# Painting robot arm: product brief

**Who needs it, and why**
- Shops that spray parts on two turntables in a solvent booth. Hand spraying exposes painters to vapour and gives uneven coats.

**Product**
- A floor-standing six-axis robot arm that carries an automatic spray gun.
- 300 a year. A middle-priced product.

**Performance**
- Payload 10 kg at the tool flange, gun and bracket included.
- Reach 1,500 mm to the wrist centre.
- The whole arm turns through at least 290°, to serve both turntables.
- Speed: at least 130°/s on the three main axes and 200°/s on the wrist axes.
- Repeatability ±0.1 mm.

**Size and mass**
- Stands on no more than 600 x 600 mm of concrete floor.
- No more than 260 kg with its stand.
- The arm without its stand can be lifted by one crane hook.

**Environment and safety**
- Flammable solvent vapour, zone 1; must be certifiable to IEC 60079.
- Paint mist and wash-down cloths: IP54.
- If the control fails, each main axis must be stopped mechanically at full speed and load.

**Must fit**
- Tool interface ISO 9409-1-50-4-M6.
- An automatic spray gun, supplied with the arm: 12 mm mounting stud and three 6 mm hoses for paint, atomising air and trigger air.
- 220 V three-phase supply, with up to 4,950 W of motor power.
- A separate control cabinet, joined by cables that unplug at the arm.
- Clean compressed air, up to 6 bar, is available in the booth.

**Service**
- The arm knows its position after a power cut, and after routine service of whatever remembers it.
- Wearing parts can be changed on site.

The designer's answer:

## What the load asks of each axis

The worst pose is the arm stretched out level. I estimate 21 kg for the upper arm, 14.5 for the elbow, 8 for forearm and fork, and 3 for the wrist.

- J2 holds (21×0.33 + 14.5×0.70 + 8×1.10 + 3×1.38 + 10×1.475) × 9.81 ≈ 440 N m.
- Reaching 148°/s in 0.4 s takes 6.5 rad/s². With about 48 kg m², that adds 310 N m.

| Axis | Needed, N m | Rated / peak, N m | Motor and reducer |
|---|---|---|---|
| J1 | 420 to accelerate 65 kg m² | 465 / 1,225 | 1.5 kW, gears and hollow cycloid, 121:1 |
| J2 | 440 held, 750 accelerating | 600 / 1,500 | 2 kW, cycloid, 121:1 |
| J3 | 140 held, about 330 with J2 accelerating too | 230 / 612 | 750 W, cycloid, 121:1 |
| J4 | 14 held, wrist bent square | 51 / 127 | 400 W, belt and strain wave, 80:1 |
| J5 | 14 held | 33 / 73 | 200 W, belt and strain wave, 80:1 |
| J6 | about 1 held, with the gun aside | 17.6 / 29 | 100 W, strain wave, 80:1 |

The accelerating figures leave out the rotors' own inertia. The motors add up to 4,950 W.

## Choosing a layout that survives solvent vapour

| Question | Chosen | Alternative, and why it loses |
|---|---|---|
| Sparks | One air space through the whole arm, purged | A flameproof shell round each motor: every kilogram at the elbow costs J2 7 N m |
| Main gearing | Cycloidal reducers | Gearboxes with 3 arc minutes of play: 1.3 mm at 1,475 mm, against ±0.1 |
| Moving links | Cast aluminium | Iron castings add about 150 N m, which leaves J2 almost nothing of its 600 |
| J2 balance | None | A spring balancer: 440 of 600 N m needs no help |
| Wrist drives | Motors at the joints | Motors in the elbow save J2 only about 10 N m, but 3 arc minutes of play in bevel gears move the flange 0.11 mm |
| Leads at J1 | Through a hollow reducer | An outside loop would swing through 330° in paint mist |

Links of 655 and 680 mm, with offsets of 170 and 145, give 170 + 655 + √(680² + 145²) = 1,520 mm.

## Keeping vapour out, and memory alive

Three tubes share 60 l/min between the wrist, J2 and J3 motor rooms. The air sweeps back through about 30 l of castings to an outlet valve in the base. Five minutes bring 300 l, or ten changes, before the cabinet may switch power on. A flow switch proves at least 50 l/min, still eight changes, and a pressure switch watches the pressure.

The encoders' backup supply stays live without purge, so it must be intrinsically safe. Each of two cells has a fuse, 100 ohms and two diodes, and gives at most 39 mA. One cell keeps the counts while the other is changed.

## Stopping a runaway arm

- J1 carries 266 J into a sleeved 22 mm steel pin, which bends about 19° under 17 kN. It is then drawn and renewed.
- J2 carries 286 J into a 60 x 30 x 43 polyurethane pad, which gives 20 mm under 29 kN.
- J3 carries 58 J into a smaller pad, which gives 8 mm under 15 kN.

These are estimates to be tested. The J2 blow is 29 kN × 0.127 m = 3.7 kN m. With the arm's inertia force I allow 6 kN m at the floor. Eight M16 anchors on a 460 mm circle then see 4 × 6,000 / (8 × 0.46) = 6.5 kN each.

All this leaves out the push of a motor that a failed control still drives. At J2's peak it adds at least 1,500 × 20 / 127 = 236 J, so pin, pads and anchors must be worked out again with it; deeper pads may cost travel. The model that follows has none of the changes I ask for to stops, plugs, J1's leads, conduits and paint hose, and these hold up its release.

## Joints that don't slip

Six M14 screws at 60 kN on a 92 mm circle hold the arm to J2: 6 × 60,000 × 0.15 × 0.046 = 2,480 N m, over the 1,500 peak. J3's six M10 hold 970 N m against 612. Hardened washers spread their load on the aluminium. Diamond pins clock the links.

The J4 bearing allows 258 N m of tilt. Gravity plus J2 and J3 accelerating together bring about 245, so the controller ramps both over 0.4 s at full load.

## Pieces and processes at 300 a year

This volume pays for foundry patterns but hardly for metal dies. Sand castings need draft, 3 mm of stock on milled faces, and cores that hatches let out.

| Pieces | Material | Process |
|---|---|---|
| Base | Cast iron | Sand cast, milled |
| Turret | Ductile iron | Sand cast, milled |
| Upper arm, elbow housing, fork, wrist body | Aluminium A356, heat treated to T6 | Sand cast, milled |
| Six motor, belt and cable covers | Aluminium A356 | Sand cast, faced |
| Forearm tube, J4 hub, conduit flanges, gun adapter | Aluminium 6061-T6 | Turned, drilled; gun adapter slotted |
| Gun bracket | Aluminium 6061-T6 | Milled |
| Tool flange, J5 journal, J1 cable sleeve | Steel C45 | Turned |
| J1 pinion and centre gear | 16MnCr5 | Turned, hobbed, hardened |
| Stand | Steel S235 | Sawn and laser cut, welded; top plate faced |
| Connector plate, battery lid, motor plates | Steel S235 | Laser cut, tapped |
| Gaskets | Rubber NBR | Cut from sheet |

Motors with brakes and absolute encoders, reducers, bearings, seals, belts, connectors, the purge valve and the gun are bought.

## Leads that twist, hoses that hang

The leads twist 165° over 870 mm at J1 (190° a metre), 175° over 500 mm at J4 (350°) and 122.5° over 380 mm at J5 (322°). Two 43 mm conduits take them past J2 and J3. Under the fork's cable cover, J6's power turns on a 22.5 mm radius and its encoder lines on 16.3. Whole leads of 7 and 5 mm would bend to only 3.2 and 3.3 diameters there; moving leads want about 7.5, and the first carries 220 V and an earth. So from the wrist plug on, the power runs in six single cores of 2 mm and the encoder lines in three screened pairs of 1.5 mm, taped together where clip and grommet hold them. They end 11.7 mm off J5's axis, so J5 draws at most 2 × 11.7 = 23 mm out of a turn, which takes 23 / 2π = 3.7 mm off its radius. The innermost core keeps 22.5 - 3.7 - 2.1 = 16.7 mm, or 8.3 diameters, and the innermost pair 16.3 - 3.7 - 1.0 = 11.6 mm, or 7.7. How the turns lie as J5 twists them is to be tested. In the spiral at J1 leads may bend to six and a half diameters, short of 7.5: it must be widened, or leads found that are rated for it. The three gun hoses run outside, tied to the links, where they are easy to change.

## Building and servicing

1. J1 reducer into turret, then onto the base; pedestal onto the stand.
2. J1 motor, J2 drive, upper arm, then the elbow, built aside with its J3 and J4 drives.
3. Forearm tube, then the complete wrist.
4. Harness, connector plate, covers, and last the bracket and gun.

The J4 belt goes on before its motor. A screw through the roof tensions it, and a hatch shows the span. To renew it, the wrist leads unplug in the elbow and the wrist stays on. An M12 eyebolt in the elbow's roof lifts the arm.

## Verdict on the brief

| Target | Verdict |
|---|---|
| 10 kg payload | Not shown yet. With the load's centre at the flange, J2 holds 440 of its 600 N m, but J4's tilt margin is only 5%, even with the ramp, and rests on estimated masses. Forearm and wrist must be weighed and the ramp set to suit; a full load centred more than about 40 mm further out needs a slower one |
| 1,500 mm reach | Met: 1,520 |
| 290° turn | Met: 330° |
| 130 and 200°/s | Met: 148 and 222, at just under 3,000 rpm |
| ±0.1 mm | Not shown: a cycloid's own play, up to 1 arc minute, is 0.43 mm at 1,475 mm. The controller must approach each point from one side, and that is to be tested |
| 600 mm square | Met: 520 mm round |
| 260 kg | Met by estimate: 210 kg. The lifting case takes a heavier 171 kg for the arm; with 58 for the stand that makes 229. Weigh the first one |
| One crane hook | Met: eyebolt rated 340 kg, for an arm of 171 |
| Zone 1, IP54 | Not met yet: the power and encoder plugs can spark if pulled live, and must be Ex types that part only with the power off; their room on the connector plate is to be checked. Conduits and paint hose must be of materials that can't hold a static charge. The rest is to be tested; purge and backup supply still need certificates |
| Mechanical stops | Not met yet, for J2's lug, J3's overrun and the motors' push; then to be tested |
| Tool interface, gun, supply, unplugging cables | First three met: four M6 on 50 mm round a 31.5 mm pilot; a 12 mm stud and three 6 mm hoses; 4,950 W at 220 V three-phase. The cables unplug as drawn, but stay open until the Ex plugs fit |
| Position kept, wearing parts | Met: two cells, changed singly; belts and pads renewed on site. After a new J4 belt, J4 to J6 are set again at their zero notches, and J5 after its own |
| Middle price | Not costed |

Weak spots, of which the first three stay open:
- The J2 stop lug is estimated at 154 MPa, against a yield of about 165. It must be thickened until the blow, motor's push included, stays under two thirds of that, 110.
- J3's pad touches at 83.5° down, and its 8 mm at a lever of 74 mm are another 6°. A full blow can so pass 86°, where the fork can touch the shoulder if J4 is rolled. The pad must touch well before 79°, as the motor's push adds at least 612 × 8 / 74 = 66 J to the 58, and the software limit goes down with it.
- The wrist has software limits only, so a failed control can tear its leads and hoses: stops or a separate cut-off must be worked out. The hoses' slack over J1's ±165°, J4's ±175° and J6's ±360° is to be tested.
- Two floor anchors lie under the connector box and are reached from the side.
- The thick places in the turret and elbow castings are hard to feed, so the first ones are sectioned.

design.py (build123d, millimetres) builds the pieces and their assembly, and ends with product, the parts list, where each made piece names the folder of its shop programs. Its other words: bodies: what moves as one, the first standing still; joins: how the copies of a body hold; joints: a tree, each at 0 in the pose drawn; couples: gears, screws, belts and cables; cables: drawn only; order: each copy with the way it comes from, and how far; show: about six seconds of the product at work; stands: false if it is held, hung or bolted down; mounted: what a wall, door or bench holds; yearly: how many are made in a year; spec: the ratings, loads, sizes and flows of such a product; drives: what moves each axis; tools: tool points with their payload; unit: two parts of one bought reducer or screw; tolerances: datums, sizes and fits that matter, by piece. Part 1 of 5:

FILE: design.py
"""Six-axis spray-painting arm, 1,500 mm reach, 10 kg payload, with gun bracket and automatic gun."""

import math
from collections import namedtuple
from functools import cache

from build123d import *


# ---------------------------------------------------------------- axes and pose
PLATE_T = 19                     # pedestal plate under the foot, faced from 20
STAND_H = 260                    # the welded stand that it tops, down to the floor
J2_HEIGHT, J2_OFFSET = 495, 170  # above the foot, ahead of J1
UPPER_ARM, ELBOW_OFFSET, FOREARM, FLANGE_OFFSET = 655, 145, 680, 125
J1_TURN, ARM_LEAN, FOREARM_RISE, J4_ROLL, J5_BEND, J6_ROLL = 26, 45, 34, 71, 70, -58
# Software limits, from the zero pose (upper arm upright, forearm level), and where the stop pads touch beyond them.
J1_RANGE, J2_RANGE, J3_RANGE = (-165, 165), (-58, 88), (-88, 82)
J2_STOPS, J3_STOPS = (-59.5, 90), (-89.5, 83.5)

BASE = Pos(0, 0, STAND_H) * Rot(0, 0, -J1_TURN)
TURRET = Pos(0, 0, STAND_H)
ARM = TURRET * Pos(J2_OFFSET, 0, J2_HEIGHT) * Rot(0, -90 - ARM_LEAN, 0)   # x along the arm, z to its back
ELBOW = Pos((ARM * Pos(UPPER_ARM, 0, 0)).position) * Rot(0, -FOREARM_RISE, 0)   # x along the forearm
FORK = ELBOW * Pos(FOREARM, 0, ELBOW_OFFSET) * Rot(J4_ROLL, 0, 0)   # at the wrist centre, y along J5
WRIST = FORK * Rot(0, J5_BEND, 0)   # x along J6
TOOL = WRIST * Pos(FLANGE_OFFSET, 0, 0) * Rot(J6_ROLL, 0, 0)

# ---------------------------------------------------------------- shop standards
DRAFT, STOCK = 1.5, 3            # of sand castings: degrees, and mm on machined faces
LEAD_IN = 0.5                    # chamfer at the mouth of a pilot
EDGE_BREAK = 0.5                 # chamfer on cut edges that a hand meets
RING_LEAD_IN = (0.9, 2.5)        # where an O-ring passes: 20 degrees, over more than its cord
PILOT_PLAY = 0.03                # off the diameter of what enters a pilot
LIGHT_PRESS = 0.015              # interference of locating pins
RACE_PRESS = 0.01                # interference of bearings' inner rings, as a k5 seat gives it
GASKET_T, GASKET_SET = 1, 0.8    # as cut, and as squeezed
DRILL_POINT = 140
PITCH = {3: 0.5, 4: 0.7, 5: 0.8, 6: 1, 8: 1.25, 10: 1.5, 12: 1.75, 14: 2, 16: 1.5, 24: 1.5, 36: 1.5}
TAP_DRILL = {3: 2.5, 4: 3.3, 5: 4.2, 6: 5, 8: 6.8, 10: 8.5, 12: 10.2, 16: 14.5, 24: 22.5, 36: 34.5}
CLEAR = {3: 3.4, 4: 4.5, 5: 5.5, 6: 6.6, 8: 9, 10: 11, 12: 13.5, 14: 15.5}
HEAD = {3: (5.5, 2.5), 4: (7, 3), 5: (8.5, 4), 6: (10, 5), 8: (13, 6), 10: (16, 8), 12: (18, 10), 14: (21, 12)}   # ISO 4762: across, key
GLAND_THREAD, GLAND_BORE, CONDUIT_D = 36, 29, 43
BASE_BUNDLE_D, ARM_BUNDLE_D, FOREARM_BUNDLE_D = 29, 22, 16.5   # the harness as its clamps grip it
ZERO_PIN, NOTCH_DEEP, NOTCH_L = 8, 3, 6   # at an axis's zero, a gauge pin lies in the two notches across its seam
CARRIER_PIN, TUBE_PIN = (8, 16), (5, 10)  # diamond pins that clock the links
# Stop pads of polyurethane, 90 Shore A, on a steel plate
# At full speed and load, with rotor and gravity, J2 brings 286 J: a large pad gives 20 under 29 kN, and keeps 15 over its screws.
# J3 brings 58 J: a small pad gives 8 under 15 kN, and keeps 4. Renew a pad after such a blow.
Pad = namedtuple("Pad", "length width height")
LARGE_PAD, SMALL_PAD, PAD_PLATE_T = Pad(60, 30, 43), Pad(44, 28, 20), 3

X, Y, Z = Vector(1, 0, 0), Vector(0, 1, 0), Vector(0, 0, 1)

# Machined features. A face's normal points out of the metal, at the tool.
Holes = namedtuple("Holes", "face spots d depth kind sink_d sink point", defaults=("drill", 0, 0, DRILL_POINT))   # drill, tap or ream; counterbored first
Seat = namedtuple("Seat", "face d rise cored lead_in ramp", defaults=(0, 0, 0))   # round pocket: floor at the face, open over rise; ramp: length of a slender lead-in
Band = namedtuple("Band", "face d inner rise")                            # ring-shaped face round something that stands
Recess = namedtuple("Recess", "face corners rise")                        # pocket of any convex outline
Facing = namedtuple("Facing", "face length width rise")                   # plain face, centred on the face's origin
Slot = namedtuple("Slot", "face length d rise")                           # round-ended, from the face's origin along x to its open end
Groove = namedtuple("Groove", "face inner width depth")                   # for an O-ring in a face
Rim = namedtuple("Rim", "face d hollow first sweep", defaults=(False, 0, 360))   # broken edge of a round boss, or of a pocket's mouth
Verge = namedtuple("Verge", "face circles")                               # broken edge all round an outline
Arris = namedtuple("Arris", "face start end")                             # broken straight edge, with the metal on its right
Mouths = namedtuple("Mouths", "face spots d")                             # broken edges of holes


def face(origin, normal):
    return Plane(origin, x_dir=Y if abs(normal.X) > 0.99 else X, z_dir=normal)


def ring(d, count, first=0):
    return on_circle(d, [first + 360 * k / count for k in range(count)])


def on_circle(d, angles):
    return [(d / 2 * math.cos(math.radians(a)), d / 2 * math.sin(math.radians(a))) for a in angles]


def both_sides(half):
    """Corners or spots mirrored about the x axis, in order round the outline."""
    return [(x, -y, *r) for x, y, *r in half if y] + [c for c in reversed(half)]


def four_corners(x, y):
    return [(x, y), (-x, y), (-x, -y), (x, -y)]


def oblong(x0, x1, y0, y1, r):
    return [(x0, y0, r), (x1, y0, r), (x1, y1, r), (x0, y1, r)]


def rounded(corners):
    """The corner circles (x, y, r) of a polygon that runs anticlockwise; r is negative in a hollow corner."""
    circles = []
    for before, (x, y, r), after in zip(corners[-1:] + corners[:-1], corners, corners[1:] + corners[:1]):
        here = Vector(x, y)
        a, b = (Vector(*before[:2]) - here).normalized(), (Vector(*after[:2]) - here).normalized()
        centre = here + (a + b).normalized() * (r / math.sin(math.acos(a.dot(b)) / 2))
        circles.append((centre.X, centre.Y, math.copysign(r, b.cross(a).Z)))
    return circles


def inside(circles, by):
    return [(x, y, r - by) for x, y, r in circles]


def tangents(circles, inset=0):
    """The straight runs (start, end) of a band laid round the circles."""
    runs = []
    for (x0, y0, r0), (x1, y1, r1) in zip(circles, circles[1:] + circles[:1]):
        way = math.atan2(y1 - y0, x1 - x0) - math.asin((r1 - r0) / math.hypot(x1 - x0, y1 - y0))
        out = Vector(math.sin(way), -math.cos(way))
        runs.append((Vector(x0, y0) + out * (r0 - inset), Vector(x1, y1) + out * (r1 - inset)))
    return runs


def outline(circles, inset=0):
    """The face inside that band."""
    runs, edges = tangents(circles, inset), []
    for (start, end), (following, _) in zip(runs, runs[1:] + runs[:1]):
        edges.append(Edge.make_line(start, end))
        if (following - end).length > 1e-6:
            edges.append(Edge.make_tangent_arc(end, end - start, following))
    return Face(Wire(edges))


def prism(plane, circles, height, inset=0):
    with BuildPart() as body:
        extrude(plane * outline(circles, inset), height, dir=plane.z_dir)
    return body.part


def block(plane, circles, up, down=0, edge=0, inset=0, draft=DRAFT):
    """A cast body: widest on the plane, drafted above and below it, its far edges rounded."""
    levels = [z for z in (-down, up) if z]
    with BuildPart() as body:
        loft([plane.offset(z) * outline(circles, inset + abs(z) * math.tan(math.radians(draft))) for z in sorted([0, *levels])], ruled=True)
        if edge:
            fillet([e for e in body.edges() if any(abs(plane.to_local_coords(e.center()).Z - z) < 0.01 for z in levels)], edge)
    return body.part


def rooted(plane, circles, height, root):
    """A cast lug on a flat wall, with a fillet round its root."""
    with BuildPart() as lug:
        add(prism(plane.offset(-2), circles, 2, -root - 1))
        add(block(plane.offset(-1), circles, height + 1, edge=1))
        fillet(lug.faces().filter_by(lambda f: f.inner_wires())[0].inner_wires()[0].edges(), root)
    return lug.part


def turned(profile, plane=Plane.XY):
    """A round body about the plane's normal, from points (r, z) or (r, z, corner radius) that run anticlockwise."""
    with BuildPart() as body:
        section = Plane(plane.origin, x_dir=plane.x_dir, z_dir=-plane.y_dir)
        revolve(section * outline(rounded([(*p, 0)[:3] for p in profile])), Axis(plane.origin, plane.z_dir))
    return body.part


def sleeve(bore, d, z0, z1, plane=Plane.XY):
    return turned([(bore / 2, z0), (d / 2, z0), (d / 2, z1), (bore / 2, z1)], plane)


def flute(end, r, angle, length, d, deep, run_out=5):
    """Along the rim, of radius r, of an end face."""
    return Slot(Plane(end.location * Rot(0, 0, angle) * Pos(r - deep + d / 2, 0, -length)), run_out, d, length + 0.5)


def zero_notch(seam, r, angle, length=NOTCH_L, run_out=5):
    """The two notches of a joint have the same r, unless one runs right through its rim."""
    return flute(seam, r, angle, length, ZERO_PIN, NOTCH_DEEP, run_out)


def pad_spots(pad):
    return [(way * (pad.length / 2 - 11), way * 5) for way in (1, -1)]


def pad_cuts(name, seat, pad, open_end):
    """The milled seat of a stop pad, on the side of a lug that stands along the seat's x, and the pad's two threads."""
    floor = Plane(seat.origin + seat.z_dir * 11 - seat.x_dir * (pad.length / 2 + 2) - open_end * pad.width / 2, x_dir=open_end, z_dir=seat.x_dir)
    tip = Plane(seat.origin + seat.x_dir * (pad.length / 2 + 2) + open_end * 6, x_dir=seat.y_dir, z_dir=seat.x_dir)
    return {name + " seat": Slot(floor, pad.width + 20, 22, pad.length + 6), name + " screws": Holes(seat, pad_spots(pad), 5, 11, "tap"),
            name + " edge": Arris(tip, (-pad.width / 2 - 6, 0), (pad.width / 2 + 6, 0))}


def drilled_depth(holes):
    return holes.depth + {"drill": 0, "tap": 2 * PITCH.get(holes.d, 1), "ream": 1}[holes.kind]


def cutters(*features):
    """The room that the machined features take out of a piece."""
    rooms, wedge = [], [(-2 * EDGE_BREAK, EDGE_BREAK), (EDGE_BREAK, -2 * EDGE_BREAK), (EDGE_BREAK, EDGE_BREAK)]   # outward and upward from an edge
    for f in features:
        if isinstance(f, Seat):
            r, c = f.d / 2, f.lead_in
            mouth = [(r, f.rise - (f.ramp or c)), (r + c, f.rise)] if c else [(r, f.rise)]
            rooms.append(turned([(0, 0), (r, 0), *mouth, (0, f.rise)], f.face))
        elif isinstance(f, Band):
            rooms.append(sleeve(f.inner, f.d, 0, f.rise, f.face))
        elif isinstance(f, Recess):
            rooms.append(prism(f.face, rounded(f.corners), f.rise))
        elif isinstance(f, Facing):
            rooms.append(prism(f.face, rounded(oblong(-f.length / 2, f.length / 2, -f.width / 2, f.width / 2, 0)), f.rise))
        elif isinstance(f, Slot):
            rooms.append(prism(f.face, [(0, 0, f.d / 2), (f.length, 0, f.d / 2)], f.rise))
        elif isinstance(f, Groove):
            rooms.append(sleeve(f.inner, f.inner + 2 * f.width, -f.depth, 0.5, f.face))
        elif isinstance(f, Rim):
            section = Face(Wire.make_polygon([(f.d / 2 + (-out if f.hollow else out), 0, z) for out, z in wedge]))
            rooms.append(f.face.location * Rot(0, 0, f.first) * Solid.revolve(section, f.sweep, Axis.Z))
        elif isinstance(f, Mouths):
            cone = turned([(0, -f.d / 2 - EDGE_BREAK), (f.d / 2 + 2 * EDGE_BREAK, EDGE_BREAK), (0, EDGE_BREAK)])
            rooms += [f.face.location * Pos(*spot) * cone for spot in f.spots]
        elif isinstance(f, Verge):
            below = f.face.offset(-2 * EDGE_BREAK)
            rooms.append(prism(below, f.circles, 3 * EDGE_BREAK, -2 * EDGE_BREAK) - block(below, f.circles, 3 * EDGE_BREAK, inset=-EDGE_BREAK, draft=45))
        elif isinstance(f, Arris):
            run = Vector(f.end) - Vector(f.start)
            section = Face(Wire.make_polygon([Vector(f.start) + Z.cross(run).normalized() * out + Z * z for out, z in wedge]))
            rooms.append(f.face.location * Solid.extrude(section, run))
        else:
            r, deep = (TAP_DRILL[f.d] if f.kind == "tap" else f.d) / 2, drilled_depth(f)
            wall = [(0, -deep - r / math.tan(math.radians(f.point / 2))), (r, -deep)]
            wall += [(r, -f.depth), (f.d / 2, -f.depth)] if f.kind == "tap" else []
            mouth = [(f.d / 2, 0), (f.sink_d / 2, 0), (f.sink_d / 2, f.sink), (0, f.sink)] if f.sink else [(f.d / 2, 0), (0, 0)]
            hole = turned(wall + mouth)
            rooms += [f.face.location * Pos(*spot) * hole for spot in f.spots]
    return rooms


def machined(skin, room, cuts):
    """A casting, less its cores, less what the mill takes."""
    with BuildPart() as piece:
        add(skin)
        add(room, mode=Mode.SUBTRACT)
        for kinds in ((Seat, Band, Recess, Facing, Slot, Groove), Holes, (Rim, Verge, Arris, Mouths)):
            if rooms := cutters(*(f for f in cuts.values() if isinstance(f, kinds))):
                add(rooms, mode=Mode.SUBTRACT)
    return piece.part


# ---------------------------------------------------------------- bought drives
# Servo motors: flange square and its corner circle, pilot, bolt circle, lengths of flange, stator, brake and encoder, shaft and the thread in its end.
Motor = namedtuple("Motor", "square corner pilot pilot_h circle screw flange stator brake encoder shaft shaft_l shoulder key end_thread")
J1_MOTOR = Motor(130, 165, 110, 6, 145, 8, 14, 88, 38, 37, 22, 55, 9, 6, 6)
J2_MOTOR = J1_MOTOR._replace(stator=102)
J3_MOTOR = Motor(80, 105, 70, 3, 90, 6, 8, 82, 34, 29, 19, 35, 4, 6, 6)
J4_MOTOR = Motor(60, 80, 50, 3, 70, 5, 7, 66, 30, 22, 14, 30, 4, 5, 0)
J5_MOTOR = J4_MOTOR._replace(stator=48)
J6_MOTOR = Motor(40, 54, 30, 2.5, 46, 4, 5, 50, 25, 30, 8, 25, 3, 3, 3)
# Cycloidal reducers of J2 and J3: case flange, pilot and its length, nose, case screws, carrier, output screws, hub of the input gear,
# grease inlet, the O-ring that lies between it and the output screws, and the angles of the carrier's pin and the barrel's grease outlet.
Cycloid = namedtuple("Cycloid", "d pilot pilot_l nose circle screw count carrier out_screw out_spots hub port o_ring pin outlet")
J2_GEAR = Cycloid(183, 160, 25, 158, 171, 8, 16, 130, 14, on_circle(92, [s + a for s in (90, 270) for a in (-38, 0, 38)]), 38, (-28, 0), 66, 0, 160)
J3_GEAR = Cycloid(133, 113, 19, 110, 123, 5, 16, 96, 10, on_circle(72, [s + a for s in (110, 290) for a in (-35, 0, 35)]), 30, (-20, -5), 51, 20, 215)
CASE_FLANGE_T, CASE_SEAT_Y, CARRIER_Y = 20, -45, -88
# The output screws are drawn to 60 kN (M14) and 30 kN (M10): 140 MPa under their hardened washers, and 2,480 and 970 N m by friction.
WASHER = {10: (10.5, 20, 2), 14: (15, 28, 2.5)}   # ISO 7089, 300 HV: bore, outside, thickness
FLANGE_CORD, FLANGE_GROOVE = 1.5, (2, 1.15)       # O-rings under the J2 and J3 motors
HOUSING_Y, ARM_Y = -55, -56.5    # the two faces at the seams of J2 and J3
# Hollow cycloidal reducer of J1, heights above the foot.
J1_CARRIER_D, J1_CARRIER_Z, J1_CARRIER_CIRCLE, J1_HOLLOW, J1_FACE_RING = 140, 137, 118, 66, 100
J1_CASE_D, J1_PILOT_D, J1_CASE_CIRCLE, J1_CASE_Z, J1_CASE_TOP = 222, 182, 208, 187, 205
J1_PIN_ANGLE = 20                # between two screws: the carrier goes on only with its grease way over the drain
J1_PIN_SPOTS = on_circle(J1_CARRIER_CIRCLE, [J1_PIN_ANGLE])
J1_MODULE, PINION_TEETH, WHEEL_TEETH, J1_RATIO = 1.5, 25, 93, 32.54
J1_MOTOR_Y, J1_MOTOR_Z = 25, 275
J1_MOTOR_X = -math.sqrt((J1_MODULE * (PINION_TEETH + WHEEL_TEETH) / 2) ** 2 - J1_MOTOR_Y ** 2)
J1_SLEEVE_D, J1_SLEEVE_BORE, J1_BEARING, J1_BEARING_Z = 48, 42, (60, 78, 10), 246
J1_BEARING_FLOAT = 1             # its outer ring slides in the turret
J1_SEAL, J2_SEAL, J3_SEAL = (48, 62, 7), (38, 55, 7), (30, 42, 7)

# ---------------------------------------------------------------- base
DRUM_R, SEAM_Z, FOOT_T, BASE_WALL = 170, 255, 21, 8
FOOT_HALF, FOOT_WAIST, FOOT_PAD, FOOT_CORNER = 195, 184, 70, 48
FOOT_SIDE = [(FOOT_HALF, -FOOT_HALF, FOOT_CORNER), (FOOT_HALF, -FOOT_PAD, 20), (FOOT_WAIST, -FOOT_PAD + 20, 20), (FOOT_WAIST, FOOT_PAD - 20, 20), (FOOT_HALF, FOOT_PAD, 20)]
FOOT = rounded([(*tuple(Vector(x, y).rotate(Axis.Z, turn))[:2], r) for turn in (0, 90, 180, 270) for x, y, r in FOOT_SIDE])
FOOT_SPOTS = four_corners(124, 164) + four_corners(164, 124)
DOWEL_D, DOWEL_SPOTS = 8, [(150, 150), (-150, -150)]
BOX_X, BOX_HALF, BOX_TOP, BOX_BLEND = -252, 111, 232, 25   # connector box at the back, and its blend into the drum
DECK_Z, DECK_T, HUB_Z = 113, 15, 115                   # the deck that carries J1
BOX_ROOT_HALF, BOX_DRAFT = BOX_HALF + 3, 1.1
PANEL = face((BOX_X, 0, (FOOT_T + BOX_TOP) / 2), -X)
PANEL_HALF, PANEL_OPENING, PANEL_T = (100, 98), (84, 82), 6
PANEL_SPOTS = four_corners(92, 90) + [(92, 0), (-92, 0), (0, 90), (0, -90)]
LUG_TIP, LUG_HALF, LUG_Z = 211, 15, (261, 289)         # the turret's stop lug
# At 170 degrees either way the lug meets a sleeved steel pin. J1's 266 J, rotor included, bend the pin 19 degrees under 17 kN; it is then drawn and renewed.
STOP_X, STOP_D, STOP_SOCKET, STOP_ROOT_Z, STOP_TOP = -201, 22, 45, 214, LUG_Z[1] + 1
STOP_WELL, STOP_SLEEVE_D, STOP_SEAT_Z, STOP_BOSS = 34, 38, BOX_TOP - 2, 30
BATTERY_SIDE = face((-197, BOX_HALF - 2.5, 150), Y)
BATTERY_HALF, BATTERY_WINDOW, BATTERY_SPOTS = (39, 55), oblong(-29, 29, -45, 45, 4), four_corners(34.5, 30)
SIDE_CUTTER = 80                                       # leaves its arc where the seat of the battery lid runs out
J1_NOTCH = -10
BOTTOM_D, BOTTOM_T, BOTTOM_Z, BOTTOM_SPOTS = 356, 1.5, 6, ring(343, 12, 15)   # bottom cover, let into the foot
CLAMP_AT, CLAMP_Z, CLAMP_TURN = (-108, 66), 78, 55     # the harness below the deck
DRAIN_AT = (-45, 0)                                    # grease outlet under the J1 reducer


def battery_ledge(side):
    """Where the seat of the battery lid meets the box's drafted side, above (1) or below (-1)."""
    z = BATTERY_SIDE.origin.Z + side * (BATTERY_HALF[1] + 2)
    y = BOX_ROOT_HALF - (z - FOOT_T) * math.tan(math.radians(BOX_DRAFT))
    return Arris(face((0, y, z), Y), *[(BOX_X - 2, 0), (BATTERY_SIDE.origin.X + BATTERY_HALF[0] + 8, 0)][::side])


BASE_CUTS = {
    "jig holes": Holes(face((0, 0, DECK_Z), -Z), ring(270, 4, 45), 8, DECK_T + 3, "tap"),   # plugged after machining
    "weep hole": Holes(face((0, DRUM_R + 3, DECK_Z + DECK_T + 2.5), Y), [(0, 0)], 6, 24),    # for what gets past the turret's rim
    "foot face": Facing(face((0, 0, 0), -Z), 2 * FOOT_HALF + 10, 2 * FOOT_HALF + 10, 5),
    "cover recess": Seat(face((0, 0, BOTTOM_Z), -Z), BOTTOM_D + 2, BOTTOM_Z, 2 * (DRUM_R - BASE_WALL)),
    "cover screws": Holes(face((0, 0, BOTTOM_Z), -Z), BOTTOM_SPOTS, 4, 10, "tap"),
    "deck boss": Seat(face((0, 0, HUB_Z), -Z), 150, 5, 40),
    "sleeve screws": Holes(face((0, 0, HUB_Z), -Z), ring(64, 4, 45), 5, 13, "tap"),
    "clamp stud": Holes(face((*CLAMP_AT, DECK_Z + 1.5), -Z), [(0, 0)], 5, DECK_T + 1, "tap", 12, 3),
    "grease drain": Holes(face((0, 0, HUB_Z), -Z), [DRAIN_AT], 8, J1_CARRIER_Z - HUB_Z + 3, "tap"),
    "sleeve lead-in": Seat(face((0, 0, HUB_Z + 4), -Z), J1_SLEEVE_D - 0.4, 4, 40, 1.7),
    "earth": Holes(face((-8, -45, HUB_Z), -Z), [(0, 0)], 5, 11, "tap"),
    "dowel holes": Holes(face((0, 0, 0), -Z), DOWEL_SPOTS, DOWEL_D, 13, "ream"),
    "rim": Seat(face((0, 0, SEAM_Z), Z), 2 * DRUM_R + 6, 5, 315),
    "carrier boss": Seat(face((0, 0, J1_CARRIER_Z + 4), Z), 166, 4, 40),
    "carrier pilot": Seat(face((0, 0, J1_CARRIER_Z), Z), J1_CARRIER_D, 4, 40, LEAD_IN),
    "sleeve bore": Seat(face((0, 0, HUB_Z - 1), Z), J1_SLEEVE_D, J1_CARRIER_Z - HUB_Z + 1, 40, LEAD_IN),
    "carrier screws": Holes(face((0, 0, J1_CARRIER_Z), Z), ring(J1_CARRIER_CIRCLE, 9), CLEAR[10], 24),
    "carrier pin": Holes(face((0, 0, J1_CARRIER_Z), Z), J1_PIN_SPOTS, CARRIER_PIN[0], CARRIER_PIN[1] / 2 + 0.5, "ream"),
    "foot screws": Holes(face((0, 0, FOOT_T - 1), Z), FOOT_SPOTS, CLEAR[12], FOOT_T, "drill", 19.5, 3),
    "J1 notch": zero_notch(face((0, 0, SEAM_Z), Z), DRUM_R - 1, J1_NOTCH),
    "stop seat": Seat(face((STOP_X, 0, STOP_SEAT_Z), Z), STOP_SLEEVE_D + 4, 2),
    "stop well": Seat(face((STOP_X, 0, STOP_ROOT_Z), Z), STOP_WELL, STOP_SEAT_Z - STOP_ROOT_Z),
    "stop socket": Holes(face((STOP_X, 0, STOP_ROOT_Z), Z), [(0, 0)], STOP_D, STOP_SOCKET, "ream"),
    "battery seat": Slot(Plane(BATTERY_SIDE.from_local_coords((BATTERY_HALF[0] + 1, BATTERY_HALF[1] + 2, SIDE_CUTTER / 2)), x_dir=-X, z_dir=Z), 145, SIDE_CUTTER, 2 * BATTERY_HALF[1] + 4),
    "battery screws": Holes(BATTERY_SIDE, BATTERY_SPOTS, 4, 9, "tap"),
    "panel face": Facing(PANEL, 2 * BOX_HALF + 20, BOX_TOP, 10),
    "panel screws": Holes(PANEL, PANEL_SPOTS, 5, 11, "tap"),
    "foot edge": Verge(face((0, 0, 0), -Z), inside(FOOT, FOOT_T * math.tan(math.radians(DRAFT)))),
    "rim edge": Rim(face((0, 0, SEAM_Z), Z), 2 * (DRUM_R - 1)),
    "upper ledge": battery_ledge(1),
    "lower ledge": battery_ledge(-1),
    "seat corner": Arris(BATTERY_SIDE, *((BOX_X - BATTERY_SIDE.origin.X, way * (BATTERY_HALF[1] - 3)) for way in (-1, 1))),
    "panel edge": Arris(face((BOX_X, 0, FOOT_T), -Z), (0, -BOX_HALF), (0, BOX_HALF)),
}


@cache
def base_skin():
    parting, half, drum = Plane.XY.offset(FOOT_T), BOX_ROOT_HALF, DRUM_R + 2.5
    blend_x = -math.sqrt((drum + BOX_BLEND + 0.05) ** 2 - (half + BOX_BLEND) ** 2)
    box = both_sides([(BOX_X + 8.2, half - 14, 14), (blend_x, half + BOX_BLEND, -BOX_BLEND), (0, 0, drum)])
    with BuildPart() as skin:
        add(block(parting, FOOT, 0, FOOT_T + STOCK))
        add(turned([(0, FOOT_T), (DRUM_R + 12, FOOT_T), (DRUM_R + 4, FOOT_T + 4, 8), (DRUM_R - 1, SEAM_Z + STOCK), (0, SEAM_Z + STOCK)]))
        add(block(parting, box, BOX_TOP - FOOT_T, edge=7, draft=BOX_DRAFT))
    return skin.part


@cache
def base_room():
    """Below the deck and in the connector box, the hollow above the deck, and the way between them."""
    inner, parting = DRUM_R - BASE_WALL, Plane.XY.offset(FOOT_T)
    wide, high = PANEL_OPENING
    with BuildPart() as box:
        add(block(parting.offset(BASE_WALL), rounded(oblong(BOX_X + 16, -120, -BOX_HALF + 6, BOX_HALF - 6, 12)), BOX_TOP - FOOT_T - 2 * BASE_WALL, edge=5))
        add(sleeve(0, 2 * DRUM_R + 4, DECK_Z - 1, SEAM_Z), mode=Mode.SUBTRACT)
        boss = oblong(STOP_X - STOP_BOSS, BASE_WALL - DRUM_R, -STOP_BOSS, STOP_BOSS, 12)   # holds the stop pin
        add(block(Plane.XY.offset(BOX_TOP), rounded(boss), 0, BOX_TOP - STOP_ROOT_Z + STOP_SOCKET + 11, edge=6), mode=Mode.SUBTRACT)
    with BuildPart() as room:
        add(turned([(0, -25), (inner + 2, -25), (inner + 3.5, FOOT_T), (inner + 1.5, DECK_Z, 8), (80, DECK_Z), (74, HUB_Z - STOCK), (20, HUB_Z - STOCK),
                    (20, J1_CARRIER_Z + 6), (79, J1_CARRIER_Z + 6), (81, DECK_Z + DECK_T, 6), (inner + 1, DECK_Z + DECK_T, 8), (inner - 1.5, SEAM_Z + 25), (0, SEAM_Z + 25)]))
        add(box.part)
        add(prism(PANEL.offset(-25), rounded(oblong(-wide, wide, -high, high, 12)), 38))
        add(prism(BATTERY_SIDE.offset(-15), rounded(BATTERY_WINDOW), 25) & base_skin())
    return room.part


def make_base():
    return machined(base_skin(), base_room(), BASE_CUTS)


# ---------------------------------------------------------------- turret
RING_Z, RING_TOP, TURRET_WALL = SEAM_Z + 1.5, 295, 7
SIDE_NEAR, SIDE_FAR, TURRET_BACK, TURRET_FRONT = -52, 102, -217, 138
SHOULDER_R, SHOULDER_END, J2_MOTOR_Y = 108, 122, 2
SKIRT_R, CHAMBER_R, FLOOR_Z = 121, 113, 267                            # gear chamber over the J1 reducer
BACK_FLARE = [(DRUM_R - 2, RING_Z), (DRUM_R + 9, J1_MOTOR_Z - 1)]      # the back wall leaves the ring at full thickness, round the J1 motor's flange
LID_SLOPE, LID_L, LID_HALF, LID_H = 20.5, 252, (SIDE_FAR - SIDE_NEAR) / 2, 22
LID = Plane(Pos(TURRET_BACK, SIDE_NEAR + LID_HALF, 391) * Rot(0, -LID_SLOPE, 0) * Pos(LID_L / 2 + 1, 0, 0))
LID_SPOTS = both_sides([(x, LID_HALF - 5) for x in (-117, -39, 39, 117)])
POD_Y, PAD_Y, PORT_X, PORT_Z = -118, -134, 36, 343                     # conduit port, and the pad behind it
TURRET_PORT = face((PORT_X, POD_Y, PORT_Z), -Y)
PORT_D, PORT_PILOT, PORT_SPOTS = 84, 50, ring(72, 4, 20)
# A face that a pad of the upper arm meets: its direction from +x toward +z, the side that it looks to, how far it stands off the axis, and the pad's middle along it.
Stop = namedtuple("Stop", "angle side offset reach")
SHELF, J2_LUG, J2_LUG_R, J2_PAD_Y = Stop(180, -1, 1.5, 127), Stop(-30, 1, 0, 127), 146, -20
J2_STOP_Z = J2_HEIGHT + SHELF.offset + 0.5
BOSS_Z, CLIP_AT, CLIP_REACH = J1_MOTOR_Z - 0.5, (2, 0), 34             # the harness above its sleeve
J2_RIBS, J2_RIB_R, J2_RIB_W = (10, 100, 280), 88, 20                   # ribs in the barrel, through which the cover's flange is fed
CORNER_GROOVE = 2.8                                                    # chamfer that holds a 2 mm O-ring at a pilot


def shoulder(y, normal):
    return face((J2_OFFSET, y, J2_HEIGHT), normal)


def on_lid(along, above):
    point = LID.from_local_coords((along, 0, above))
    return point.X, point.Z


def on_stop(stop, along, out=0):
    """The point (x, z) along a stop's face, from the joint's axis."""
    return tuple(Vector(along, stop.side * (stop.offset + out)).rotate(Axis.Z, stop.angle))[:2]


def cycloid_cuts(at, gear, motor, seal, motor_y, end_y, cover_spots, cover_screw, barrel_d):
    """What the barrels of J2 and J3 have alike; at(y, normal) gives a face on the axis."""
    recess_y = motor_y - motor.pilot_h - 0.5
    outlet = Plane(Pos(at(CASE_SEAT_Y + gear.pilot_l + 3.7, Y).origin) * Rot(0, gear.outlet, 0) * Pos(0, 0, barrel_d / 2 + 1.5))
    return {
        "seam face": Seat(at(HOUSING_Y, -Y), barrel_d + 8, 5, gear.d - 6),
        "seam edge": Rim(at(HOUSING_Y, -Y), barrel_d),
        "case seat": Seat(at(CASE_SEAT_Y, -Y), gear.d + 2, CASE_SEAT_Y - HOUSING_Y, gear.pilot - 8),
        "case pilot": Seat(at(CASE_SEAT_Y + gear.pilot_l + 1, -Y), gear.pilot, gear.pilot_l + 1, gear.pilot - 8, *RING_LEAD_IN),
        "case screws": Holes(at(CASE_SEAT_Y, -Y), ring(gear.circle, gear.count), gear.screw, 2 * gear.screw + 3, "tap"),
        "cover face": Seat(at(end_y, Y), barrel_d + 4, 5, motor.corner),
        "cover screws": Holes(at(end_y, Y), cover_spots, cover_screw, 2 * cover_screw + 3, "tap"),
        "motor face": Seat(at(motor_y, Y), motor.corner + 2, 4, seal[0] - 2),
        "motor pilot": Seat(at(recess_y, Y), motor.pilot, motor_y - recess_y, seal[0] - 2, LEAD_IN),
        "seal seat": Seat(at(recess_y - seal[2] - 1, Y), seal[1], seal[2] + 1, seal[0] - 2, LEAD_IN),
        "hub bore": Seat(at(recess_y - 16, Y), seal[0] + 4, 9, seal[0] - 2),
        "motor screws": Holes(at(motor_y, Y), ring(motor.circle, 4, 45), motor.screw, 23, "tap"),
        "motor seal groove": Groove(at(motor_y, Y), motor.pilot + 4, *FLANGE_GROOVE),
        "grease outlet": Holes(outlet, [(0, 0)], TAP_DRILL[6], (barrel_d - gear.pilot) / 2 + 8, point=118),
        "outlet thread": Holes(outlet, [(0, 0)], 6, 12, "tap"),
    }


J1_MOTOR_SEAT = face((J1_MOTOR_X, J1_MOTOR_Y, J1_MOTOR_Z), Z)
J1_MOTOR_SPOTS, J1_SEAT_TOP = ring(J1_MOTOR.circle, 4, 45), J1_BEARING_Z + J1_BEARING[2] + J1_BEARING_FLOAT
J2_COVER_SPOTS, J2_NOTCH = ring(188, 6), -5
ACCESSORY_HOLES = Holes(face((-41, PAD_Y, 358), -Y), [(0, -30), (0, 0), (0, 30)], 6, 9, "tap")
TURRET_CUTS = {
    "skirt face": Seat(face((0, 0, J1_CASE_Z), -Z), 2 * SKIRT_R + 8, 7, J1_PILOT_D - 6),
    "ring face": Band(face((0, 0, RING_Z), -Z), 2 * DRUM_R + 6, 2 * SKIRT_R + 24, 7),
    "J1 pilot": Seat(face((0, 0, J1_CASE_TOP + 4), -Z), J1_PILOT_D, J1_CASE_TOP + 4 - J1_CASE_Z, J1_PILOT_D - 6, *RING_LEAD_IN),
    "J1 case screws": Holes(face((0, 0, J1_CASE_Z), -Z), ring(J1_CASE_CIRCLE, 8, 22.5), 8, 25, "tap"),
    "bearing boss": Seat(face((0, 0, J1_BEARING_Z), -Z), 104, 4, 44),
    "bearing seat": Seat(face((0, 0, J1_SEAT_TOP), -Z), J1_BEARING[1], J1_SEAT_TOP - J1_BEARING_Z, 44, LEAD_IN),
    "J1 seal seat": Seat(face((0, 0, J1_SEAT_TOP + J1_SEAL[2]), -Z), J1_SEAL[1], J1_SEAL[2], 44, LEAD_IN),
    "cable way": Seat(face((0, 0, J1_MOTOR_Z + STOCK + 1), -Z), J1_SLEEVE_D + 2, 16, 44),
    "J1 grease inlet": Holes(face((0, 0, FLOOR_Z - 15), -Z), [(0, -64)], 8, 19, "tap"),
    "J1 notch": zero_notch(face((0, 0, RING_Z), -Z), DRUM_R - 1, -J1_NOTCH),
    "J2 notch": zero_notch(shoulder(HOUSING_Y, -Y), SHOULDER_R - 1, J2_NOTCH),
    "scallop": flute(shoulder(SHOULDER_END, Y), SHOULDER_R - 3, -14, 26, 24, 3, 16),
    "jig hole": Holes(face((0, 0, FLOOR_Z - 15), -Z), [(-154, -J1_MOTOR_Y)], 8, 19, "tap"),
    "clip screw": Holes(face((0, 0, BOSS_Z), Z), [(CLIP_AT[0], CLIP_REACH)], 5, 7, "tap"),
    "J1 motor face": Seat(J1_MOTOR_SEAT, 126, 5, 46),
    "J1 motor pilot": Seat(J1_MOTOR_SEAT.offset(-6.5), J1_MOTOR.pilot, 6.5, 46, CORNER_GROOVE),
    "J1 motor screws": Holes(J1_MOTOR_SEAT, J1_MOTOR_SPOTS[:3], 8, 26, "tap", 24, 5),
    "J1 motor screw over the bearing": Holes(J1_MOTOR_SEAT, J1_MOTOR_SPOTS[3:], 8, 13, "tap", 24, 5),
    "lid face": Facing(LID, LID_L + 14, 2 * LID_HALF + 10, 12),
    "lid screws": Holes(LID, LID_SPOTS, 4, 8, "tap"),
    **cycloid_cuts(shoulder, J2_GEAR, J2_MOTOR, J2_SEAL, J2_MOTOR_Y, SHOULDER_END, J2_COVER_SPOTS, 5, 2 * SHOULDER_R),
    "port face": Seat(TURRET_PORT, PORT_D + 6, 5, 44),
    "port pilot": Seat(TURRET_PORT.offset(-4), PORT_PILOT, 4, 44, LEAD_IN),
    "port screws": Holes(TURRET_PORT, PORT_SPOTS, 4, 9, "tap"),
    "pad screws": Holes(face((-87, PAD_Y - 3, 353), -Y), [(0, -31), (0, 31)], 8, 12, "tap", 18, 2),
    "accessory holes": ACCESSORY_HOLES,
    "accessory mouths": Mouths(ACCESSORY_HOLES.face, ACCESSORY_HOLES.spots, ACCESSORY_HOLES.d),
    "ring edge": Rim(face((0, 0, RING_Z), -Z), 2 * DRUM_R),
    "port edge": Rim(TURRET_PORT, PORT_D + 3, False, -20, 220),   # its lower part lies in the corner over the ring
    **{f"{name} lid edge": Arris(LID, (-side * LID_L / 2, side * LID_HALF), (side * LID_L / 2, side * LID_HALF)) for name, side in (("near", -1), ("far", 1))},
}


def drafted_ends(drum, z0, z1):
    """A body that is round about J1, with its two ends drafted from the parting."""
    return drum & block(Plane.XZ, rounded(oblong(-DRUM_R - 12, DRUM_R + 12, z0, z1, 6)), DRUM_R + 1, DRUM_R + 1)


@cache
def turret_skin():
    """Parted on the plane of J1 and the arm, y = 0."""
    side = [(TURRET_BACK - 1, RING_Z - STOCK, 8), (TURRET_FRONT, RING_Z - STOCK, 8), (TURRET_FRONT, 378, 30), (J2_OFFSET + 20, 412, 8), (J2_OFFSET, J2_STOP_Z, 8),
            (*on_lid(LID_L / 2 + 12, 14), 6), (*on_lid(LID_L / 2 - 4, 5), 8), (*on_lid(-LID_L / 2, 5), 9)]
    with BuildPart() as house:
        add(block(Plane.XZ, rounded(side), -SIDE_NEAR, SIDE_FAR, edge=5))
        add(turned([(0, RING_Z), *BACK_FLARE, (DRUM_R + 10, 292), (260, 362), (260, 600), (0, 600)]), mode=Mode.INTERSECT)
    with BuildPart() as skin:
        add(drafted_ends(turned([(0, RING_Z - 8), (DRUM_R, RING_Z - 8), (DRUM_R, RING_TOP - 1, 9), (0, RING_TOP + 24)]), RING_Z - 6.5, RING_TOP + 6))
        add(drafted_ends(sleeve(0, 2 * SKIRT_R, J1_CASE_Z - 7, RING_Z + 5), J1_CASE_Z - 5.5, RING_Z + 12))
        add(house.part)
        add(turned([(0, HOUSING_Y - STOCK), (SHOULDER_R, HOUSING_Y - STOCK), (SHOULDER_R + 1.5, 0), (SHOULDER_R - 3, SHOULDER_END + STOCK, 8), (0, SHOULDER_END + STOCK)], shoulder(0, Y)))
        add(block(Plane.XZ.offset(40), rounded([(-60, 280, 10), (94, 280, 10), (94, 416, 58), (-60, 416, 10)]), -POD_Y - 42, edge=8))
        add(block(Plane.XZ.offset(40), rounded(oblong(-102, -22, 281, 422, 12)), -PAD_Y - 40, edge=8))
        add(block(Plane.XZ.offset(-PAD_Y - 2), rounded(oblong(-98, -76, 308, 398, 9)), 6, edge=1.5))
        add(turned([(0, -6), (PORT_D / 2 + 3, -6), (PORT_D / 2 + 1, 2.5), (0, 2.5)], TURRET_PORT))
        add(block(Plane.XZ, rounded(oblong(DRUM_R - 10, LUG_TIP, *LUG_Z, 3)), LUG_HALF, LUG_HALF, edge=2))
        lug = [(*on_stop(J2_LUG, along, out), 4) for along, out in ((SHOULDER_R - 8, 0.5), (SHOULDER_R - 12, -36), (J2_LUG_R, -12), (J2_LUG_R, 0.5))]
        add(block(shoulder(0, -Y), rounded(lug), -SIDE_NEAR, J2_PAD_Y + LARGE_PAD.length / 2 + 2, edge=2))
    return skin.part


@cache
def turret_room():
    """Motor rooms, gear chamber and cable ways."""
    w, top = TURRET_WALL + 2, J1_MOTOR_Z + STOCK
    side = [(TURRET_BACK + w, FLOOR_Z, 8), (TURRET_FRONT - w, FLOOR_Z, 8), (TURRET_FRONT - w, 384, 30), (J2_OFFSET, 420, 8), (J2_OFFSET, J2_HEIGHT - w, 8),
            (*on_lid(LID_L / 2 + 13, -13), 8), (*on_lid(-LID_L / 2 + 3, -13), 8)]
    with BuildPart() as house:
        add(prism(Plane.XZ.offset(-SIDE_FAR + TURRET_WALL), rounded(side), 2 * (LID_HALF - TURRET_WALL)))
        add(turned([(0, FLOOR_Z), (DRUM_R - 7, FLOOR_Z), (DRUM_R + 1, J1_MOTOR_Z), (DRUM_R + 2, 296), (260, 373), (260, 600), (0, 600)]), mode=Mode.INTERSECT)
        add(sleeve(0, 2 * SHOULDER_R + 2, HOUSING_Y, -7, shoulder(0, Y)), mode=Mode.SUBTRACT)
    with BuildPart() as room:
        add(house.part)
        add(turned([(0, FLOOR_Z), (DRUM_R - 8, FLOOR_Z, 5), (DRUM_R - 8, RING_TOP - 8, 5), (0, RING_TOP)]))
        add(block(Plane.XZ.offset(30), rounded([(-93, 275, 10), (86, 275, 10), (86, 408, 50), (-93, 408, 10)]), -POD_Y - 44, edge=5))
        add(block(Plane.XZ.offset(60), rounded(oblong(-92, -32, 291, 407, 8)), -PAD_Y - 76, edge=5))
        add(turned([(0, -8), (SHOULDER_R - 7, -8, 5), (SHOULDER_R - 10, SHOULDER_END - 26, 8), (86, SHOULDER_END - 17), (85, SHOULDER_END + 30), (0, SHOULDER_END + 30)], shoulder(0, Y)))
        add(sleeve(0, J2_MOTOR.corner - 3, -10, J2_MOTOR_Y + STOCK, shoulder(0, Y)), mode=Mode.SUBTRACT)
        for angle in J2_RIBS:
            add(feed_rib(shoulder(SHOULDER_END - 12, -Y), angle, J2_RIB_R, SHOULDER_R - 2, J2_RIB_W, SHOULDER_END), mode=Mode.SUBTRACT)
        for spot, d in [((J1_MOTOR_X, J1_MOTOR_Y), 122), ((0, 0), 96)] + [((J1_MOTOR_X + x, J1_MOTOR_Y + y), 22) for x, y in ring(J1_MOTOR.circle, 4, 45)]:
            add(sleeve(0, d, FLOOR_Z - 2, top if spot != (0, 0) else BOSS_Z, face((*spot, 0), Z)), mode=Mode.SUBTRACT)
        add(turned([(0, J1_CASE_Z - 35), (J1_PILOT_D / 2 - 3, J1_CASE_Z - 32), (J1_PILOT_D / 2 - 3, J1_CASE_TOP + 3), (CHAMBER_R, J1_CASE_TOP + 3, 4), (CHAMBER_R, RING_Z, 5),
                    (50, RING_Z, 4), (47, J1_BEARING_Z - 2), (22, J1_BEARING_Z - 2), (22, top + 2), (0, top + 2)]))
        add(sleeve(0, 46, RING_Z - 6, top + 2, face((J1_MOTOR_X, J1_MOTOR_Y, 0), Z)))
        add(block(Plane.XZ, rounded([(*on_lid(x, z), 6) for x, z in ((-LID_L / 2 + 11, -25), (LID_L / 2 - 11, -25), (LID_L / 2 - 11, 32), (-LID_L / 2 + 11, 32))]),
                  -SIDE_NEAR - 10, SIDE_FAR - 10, edge=3))
        add(turned([(0, -25), (23, -25), (21, 25), (0, 25)], TURRET_PORT))
        add(cycloid_pocket(shoulder(0, Y), J2_GEAR, J2_SEAL, J2_MOTOR_Y))
    return room.part


def feed_rib(axis, angle, crest_r, root_r, width, length):
    """A rib along the inside of a barrel, from the cover's flange to the bulkhead."""
    section = rounded([(crest_r, width / 2, 4), (crest_r, -width / 2, 4), (root_r, -width, 0), (root_r, width, 0)])
    return prism(Plane(axis.location * Rot(0, 0, angle)), section, length)


def cycloid_pocket(axis, gear, seal, motor_y):
    """The cored pocket that is bored for a reducer, and the hole through the bulkhead."""
    r, floor = gear.pilot / 2 - STOCK, CASE_SEAT_Y + gear.pilot_l + 3.5
    return turned([(0, HOUSING_Y - 25), (gear.d / 2 - 3, HOUSING_Y - 25), (gear.d / 2 - 2, CASE_SEAT_Y - STOCK), (r, CASE_SEAT_Y - STOCK), (r, floor, 2),
                   (seal[0] / 2 - 1, floor), (seal[0] / 2 - 1, motor_y + 8), (0, motor_y + 8)], axis)


def make_turret():
    return machined(turret_skin(), turret_room(), TURRET_CUTS)

# ---------------------------------------------------------------- upper arm
ARM_PARTING, ARM_EDGE, ARM_FLOOR, ARM_WALL = -60, -95, -108, 7
ARM_STATIONS = (0, 60, 122, 200, 340, 480, 556, 605, UPPER_ARM)
ARM_LEVELS = {   # y: half depth of the arm at each station; the first and last are the radii of its bosses
    ARM_PARTING: (108, 103, 93, 85, 78, 77, 81, 87, 90),
    ARM_EDGE: (103, 98, 88, 80, 73, 72, 76, 83, 86),
    -104: (100, 94, 82, 72, 64, 63, 70, 79, 84),
    -111: (97, 89, 72, 56, 48, 48, 62, 75, 82),
    -122: (92, 80, 57, 39, 34, 35, 51, 68, 78),
    -133: (86, 71, 47, 31, 28, 29, 44, 62, 74),
    -138: (80, 65, 41, 26, 23, 24, 39, 56, 69),
}
GLAND_X, SEAM_R = (122, 556), (SHOULDER_R, 80)
SEAM_ARCS = (35, 290), (215, 290)   # start and sweep of each seam's rim, clear of the stop lug
CAST_FLOOR = ARM_FLOOR - 2          # of the recesses, before they are milled
GLAND_ROOM = 33   # lets a box spanner, 61 across, down over a conduit fitting
SHOULDER_RECESS = [(0, 0, 70), (GLAND_X[0], 0, GLAND_ROOM)]
ELBOW_RECESS = [(GLAND_X[1], 0, GLAND_ROOM), (UPPER_ARM, 0, 60)]
SADDLE_X, SADDLE_HALF = 56, 34
HATCH_X, HATCH_D, HATCH_T, HATCH_SPOTS = (215, 455), 78, 2, ring(64, 4, 45)   # core holes on the inner side
HATCH_Y = ARM_PARTING - HATCH_T - GASKET_SET
# The elbow housing stops on its neck's front, and on a lug at its back.
ELBOW_LUG, NECK_FRONT, ELBOW_LUG_R, J3_PAD_Y, J3_NOTCH = Stop(164.5, 1, 0, 100), Stop(61.65, -1, 76, 74), 118, -28, 200
# Lugs on the arm's inner side, each with a pad toward either end of the travel: joint's x, corners (x, z, r), the pads' y, pad, and each stop with its direction on the arm as they touch.
ARM_LUGS = {
    "J2": (0, both_sides([(112, 18, 3), (148, 39, 4), (165, 32, 6)]), J2_PAD_Y, LARGE_PAD, [s._replace(angle=s.angle - 90 + at) for s, at in zip((SHELF, J2_LUG), J2_STOPS)]),
    "J3": (UPPER_ARM, [(-85, 7, 4), (-128, 19, 6), (-147, -41, 6), (-120, -53, 14)], J3_PAD_Y, SMALL_PAD, [s._replace(angle=s.angle - 90 - at) for s, at in zip((ELBOW_LUG, NECK_FRONT), J3_STOPS)]),
}
ARM_EARTH = (HATCH_X[0], -119, 8)       # boss under the lower hatch
LUG_ROOT, LUG_FEET = 5, (ARM_Y - 0.5, ARM_PARTING)   # fillet round each lug, and the level that it stands on
PLINTH, HAUNCH = oblong(92, 172, -47, 47, 8), oblong(98, 118, -25, 25, 4)   # thicken the wall under the J2 lug, outside and inside
ARM_RIBS, RIB_Z = [(100, 186), (484, 581)], (19, 32)   # behind each lug, a rib on either side of the harness ties the two walls together


def on_arm(x, y, normal, z=0):
    return face((x, y, z), normal)


def pin_spot(gear, way=1):
    return on_circle(2 * math.hypot(*gear.out_spots[0]), [way * gear.pin])[0]


def lug_cuts(joint):
    x, _, y, pad, stops = ARM_LUGS[joint]
    cuts = {}
    for end, stop in zip(("back", "forward"), stops):
        seat, touch, beyond = (Vector(x + u, y, v) for u, v in (on_stop(stop, stop.reach, pad.height), on_stop(stop, stop.reach), on_stop(stop, stop.reach + 1)))
        cuts.update(pad_cuts(f"{joint} {end} pad", Plane(seat, x_dir=Y, z_dir=touch - seat), pad, beyond - touch))
    return cuts


def carrier_cuts(name, x, gear, boss_r, free_arc):
    floor_d = 2 * math.hypot(*gear.out_spots[0]) + WASHER[gear.out_screw][1] + 3
    return {
        name + " seam face": Seat(on_arm(x, ARM_Y, Y), 2 * boss_r + 4, 4, gear.d + 4),
        name + " seam edge": Rim(on_arm(x, ARM_Y, Y), 2 * boss_r - 1.5, False, *free_arc),
        name + " pilot": Seat(on_arm(x, CARRIER_Y, Y), gear.carrier, 3, 0, LEAD_IN),
        name + " pilot boss": Seat(on_arm(x, CARRIER_Y + 3, Y), gear.carrier + 12, 3),
        name + " floor": Seat(on_arm(x, ARM_FLOOR, -Y), floor_d, 4),
        name + " floor edge": Rim(on_arm(x, CAST_FLOOR, -Y), floor_d, True),
        name + " screws": Holes(on_arm(x, ARM_FLOOR, -Y), gear.out_spots, CLEAR[gear.out_screw], 22),
        name + " grease port": Holes(on_arm(x, ARM_FLOOR, -Y), [gear.port], 6, 23, "tap"),
        name + " pin": Holes(on_arm(x, CARRIER_Y, Y), [pin_spot(gear, -1)], CARRIER_PIN[0], CARRIER_PIN[1] / 2 + 0.5, "ream"),
    }


ARM_CUTS = {
    **carrier_cuts("J2", 0, J2_GEAR, SEAM_R[0], SEAM_ARCS[0]),
    **carrier_cuts("J3", UPPER_ARM, J3_GEAR, SEAM_R[1], SEAM_ARCS[1]),
    **{f"hatch {k}": Seat(on_arm(x, HATCH_Y, Y), HATCH_D + 1, HATCH_T + 2, 48) for k, x in enumerate(HATCH_X, 1)},
    **{f"hatch edge {k}": Rim(on_arm(x, ARM_PARTING, Y), HATCH_D + 1, True) for k, x in enumerate(HATCH_X, 1)},
    **{f"hatch screws {k}": Holes(on_arm(x, HATCH_Y, Y), HATCH_SPOTS, 4, 6.5, "tap") for k, x in enumerate(HATCH_X, 1)},
    **lug_cuts("J2"), **lug_cuts("J3"),
    "J2 notch": zero_notch(on_arm(0, ARM_Y, Y), SHOULDER_R - 1, 90 - J2_NOTCH),
    "J3 notch": zero_notch(on_arm(UPPER_ARM, ARM_Y, Y), J3_GEAR.d / 2 + 1, 90 - J3_NOTCH, NOTCH_DEEP, 27),
    **{f"gland seat {k}": Seat(on_arm(x, ARM_FLOOR, -Y), 55, 4, 28) for k, x in enumerate(GLAND_X, 1)},
    **{f"gland thread {k}": Holes(on_arm(x, ARM_FLOOR, -Y), [(0, 0)], GLAND_THREAD, 15, "tap") for k, x in enumerate(GLAND_X, 1)},
    "earth": Holes(face(ARM_EARTH, Y), [(0, 0)], 5, 10, "tap"),
    "clip holes": Holes(on_arm(0, ARM_FLOOR, -Y), [(-40, 7), (UPPER_ARM - 36, -2)], 5, 8, "tap"),
    "saddle screws": Holes(on_arm(SADDLE_X, ARM_FLOOR, -Y), both_sides([(0, SADDLE_HALF)]), 5, 12, "tap", 28, 4),
}


def arm_level(y, halves):
    points = [Vector(x, y, z) for x, z in zip(ARM_STATIONS, halves)]
    back = Edge.make_spline(points, [X, X], parameters=list(ARM_STATIONS), scale=False)
    ends = [Edge.make_three_point_arc(p, (p.X + way * p.Z, y, 0), (p.X, y, -p.Z)) for p, way in ((points[0], -1), (points[-1], 1))]
    return Face(Wire([back, ends[1], back.mirror(Plane.XY), ends[0]]))


@cache
def arm_skin():
    """Parted along its flat inner side; the recesses draw from the pattern."""
    with BuildPart() as skin:
        levels = [arm_level(y, halves) for y, halves in ARM_LEVELS.items()]
        loft(levels[:2], ruled=True)
        loft(levels[1:])
        for x, r, recess in zip((0, UPPER_ARM), SEAM_R, (SHOULDER_RECESS, ELBOW_RECESS)):
            add(turned([(0, ARM_PARTING), (r - 0.5, ARM_PARTING), (r - 1, ARM_Y + 2.5), (0, ARM_Y + 2.5)], on_arm(x, 0, Y)))
            add(block(face((0, -145, 0), Y), recess, 145 + CAST_FLOOR, edge=3, inset=-1), mode=Mode.SUBTRACT)
        add(block(on_arm(0, ARM_PARTING, Y), rounded(PLINTH), LUG_FEET[0] - ARM_PARTING))
        for (x, corners, y, pad, _), foot in zip(ARM_LUGS.values(), LUG_FEET):
            add(rooted(on_arm(x, foot, Y), rounded([(u, -z, r) for u, z, r in reversed(corners)]), y + pad.length / 2 + 2 - foot, LUG_ROOT))
    return skin.part


@cache
def arm_room():
    """The cable way inside the arm, with the prints that leave the hatches and the glands' holes, and the reducers' pockets."""
    halves = dict(zip(ARM_STATIONS, ARM_LEVELS[ARM_EDGE]))
    inner = ARM_PARTING - ARM_WALL
    slab = both_sides([(104, halves[122] - 7, 10), (250, halves[340] - 4, 200), (470, halves[480] - 8, 200), (577, halves[556] - 8, 10)])
    with BuildPart() as room:
        add(block(face((0, inner, 0), -Y), rounded(slab), 30, edge=5))
        loft([face((0, y, 0), -Y) * outline(rounded(oblong(GLAND_X[0] + GLAND_ROOM + 9, GLAND_X[1] - GLAND_ROOM - 9, -half, half, 12))) for y, half in ((-96, 52), (-108, 39), (-119, 26), (-131, 20))], ruled=True)
        for x in HATCH_X:
            add(turned([(0, -7), (HATCH_D / 2 + 1, -7), (HATCH_D / 2 + 4, 1), (0, 1)], on_arm(x, inner, Y)), mode=Mode.SUBTRACT)
        add(turned([(0, -13), (9.5, -13), (8, 0), (0, 0)], face(ARM_EARTH, Y)), mode=Mode.SUBTRACT)
        add(block(on_arm(0, ARM_PARTING, -Y), rounded(HAUNCH), ARM_WALL + 11, edge=3), mode=Mode.SUBTRACT)
        for ends in ARM_RIBS:
            for side in (1, -1):
                add(prism(face((0, ARM_PARTING, 0), -Y), rounded(oblong(*ends, *sorted(side * z for z in RIB_Z), 5)), ARM_PARTING - min(ARM_LEVELS)), mode=Mode.SUBTRACT)
        for x in HATCH_X:
            add(turned([(0, -20), (25, -20), (25, 0), (24, 25), (0, 25)], on_arm(x, ARM_PARTING, Y)))
        for x in GLAND_X:
            add(turned([(0, -16), (15, -16), (14, 22), (0, 22)], on_arm(x, ARM_FLOOR, -Y)))
        for x, gear in ((0, J2_GEAR), (UPPER_ARM, J3_GEAR)):
            wide = gear.d / 2 + 4.5
            add(turned([(0, CARRIER_Y + 5), (gear.carrier / 2 + 5, CARRIER_Y + 5), (gear.carrier / 2 + 7, CARRIER_Y + 3.5), (gear.nose / 2 + 2, CARRIER_Y + 3.5, 2), (gear.nose / 2 + 3, -77),
                        (wide - 1, -77, 3), (wide, ARM_Y), (wide - 1, ARM_Y + 25), (0, ARM_Y + 25)], on_arm(x, 0, Y)))
    return room.part


def make_upper_arm():
    return machined(arm_skin(), arm_room(), ARM_CUTS)


# ---------------------------------------------------------------- elbow housing
ELBOW_R, ELBOW_END, J3_MOTOR_Y = 74, 138, -8
HEAD_NEAR, HEAD_FAR, HEAD_BACK, HEAD_Z, HEAD_WALL, NECK_NEAR = -64, 70, -56, (90, 217), 7, -54
J4_R, J4_SEAM, J4_NOTCH, BOSS_GAP = 65, 164, 180, 3.5
J4_GEAR_D, J4_PILOT, J4_CIRCLE, J4_SEAT, J4_BACK, J4_OUT_D, J4_OUT_X, J4_OUT_CIRCLE = 110, 90, 102, 132, 120, 86, 175, 68   # hollow strain-wave unit, size 25
J4_SEAL = (100, 112, 6)
ELBOW_PORT = face((25, -81, ELBOW_OFFSET), -Y)
BACK = face((HEAD_BACK, 8, 135), -X)   # the back cover's face
BACK_HALF, BACK_OPENING = (59, 79), (49, 67)
BACK_SPOTS = four_corners(54, 62) + [(54, 0), (-54, 0)]
J3_COVER_SPOTS = ring(130, 6, 30)
J3_RIB, J3_RIB_R, J3_RIB_W = 270, 59, 16   # rib in the barrel, through which the cover's flange is fed
J3_FLANGE_Y, J3_FLANGE_TAPER = ELBOW_END - 14, 36   # the barrel's wall thickens to that flange over four times the step
# The J4 belt goes on before its motor. A screw through the roof jacks the motor's plate, while the span is plucked through a window in the far wall
J4_BELT_CENTRES, J4_MOTOR_SIDE, J4_PLATE_X, MOTOR_PLATE_T, J4_PILLAR_CIRCLE, J4_EAR_R = 67.6, 24, 75, 5, 79, 9
J4_MOTOR_AT = (J4_MOTOR_SIDE, -math.sqrt(J4_BELT_CENTRES ** 2 - J4_MOTOR_SIDE ** 2))
J4_PULL = math.degrees(math.atan2(J4_MOTOR_AT[1], J4_MOTOR_AT[0]))
J4_PILLAR_SPOTS = on_circle(J4_PILLAR_CIRCLE, [J4_PULL + 82, J4_PULL - 76, J4_PULL + 205])
JACK_SCREW, JACK_TIP = (6, 35), face((J4_PLATE_X + MOTOR_PLATE_T / 2, J4_PILLAR_SPOTS[2][0], ELBOW_OFFSET + J4_PILLAR_SPOTS[2][1] + J4_EAR_R), Z)
BELT_WINDOW, BELT_WINDOW_D = face((84, HEAD_FAR + 5, 125), Y), 50
WRIST_SOCKET, WRIST_SOCKET_SPOTS = face((-25, HEAD_FAR - HEAD_WALL, 180), -Y), [(0, 13), (0, -13)]   # where the wrist's leads unplug
TUBE_UNION_SPOT = (50, -48)                                                                          # and beside it, the wrist's purge tube
# The 171 kg robot hangs level from an M12 eyebolt (DIN 580, 340 kg) in the roof, with J1 at 0, J2 20 degrees back and the forearm level
LIFTING_SEAT, LIFTING_HALF, LIFTING_PLUG = face((100, 0, HEAD_Z[1] + 7), Z), 18, (12, 16)


def elbow_axis(y, normal):
    return face((0, y, 0), normal)


def forearm_axis(x, normal=X):
    return face((x, 0, ELBOW_OFFSET), normal)
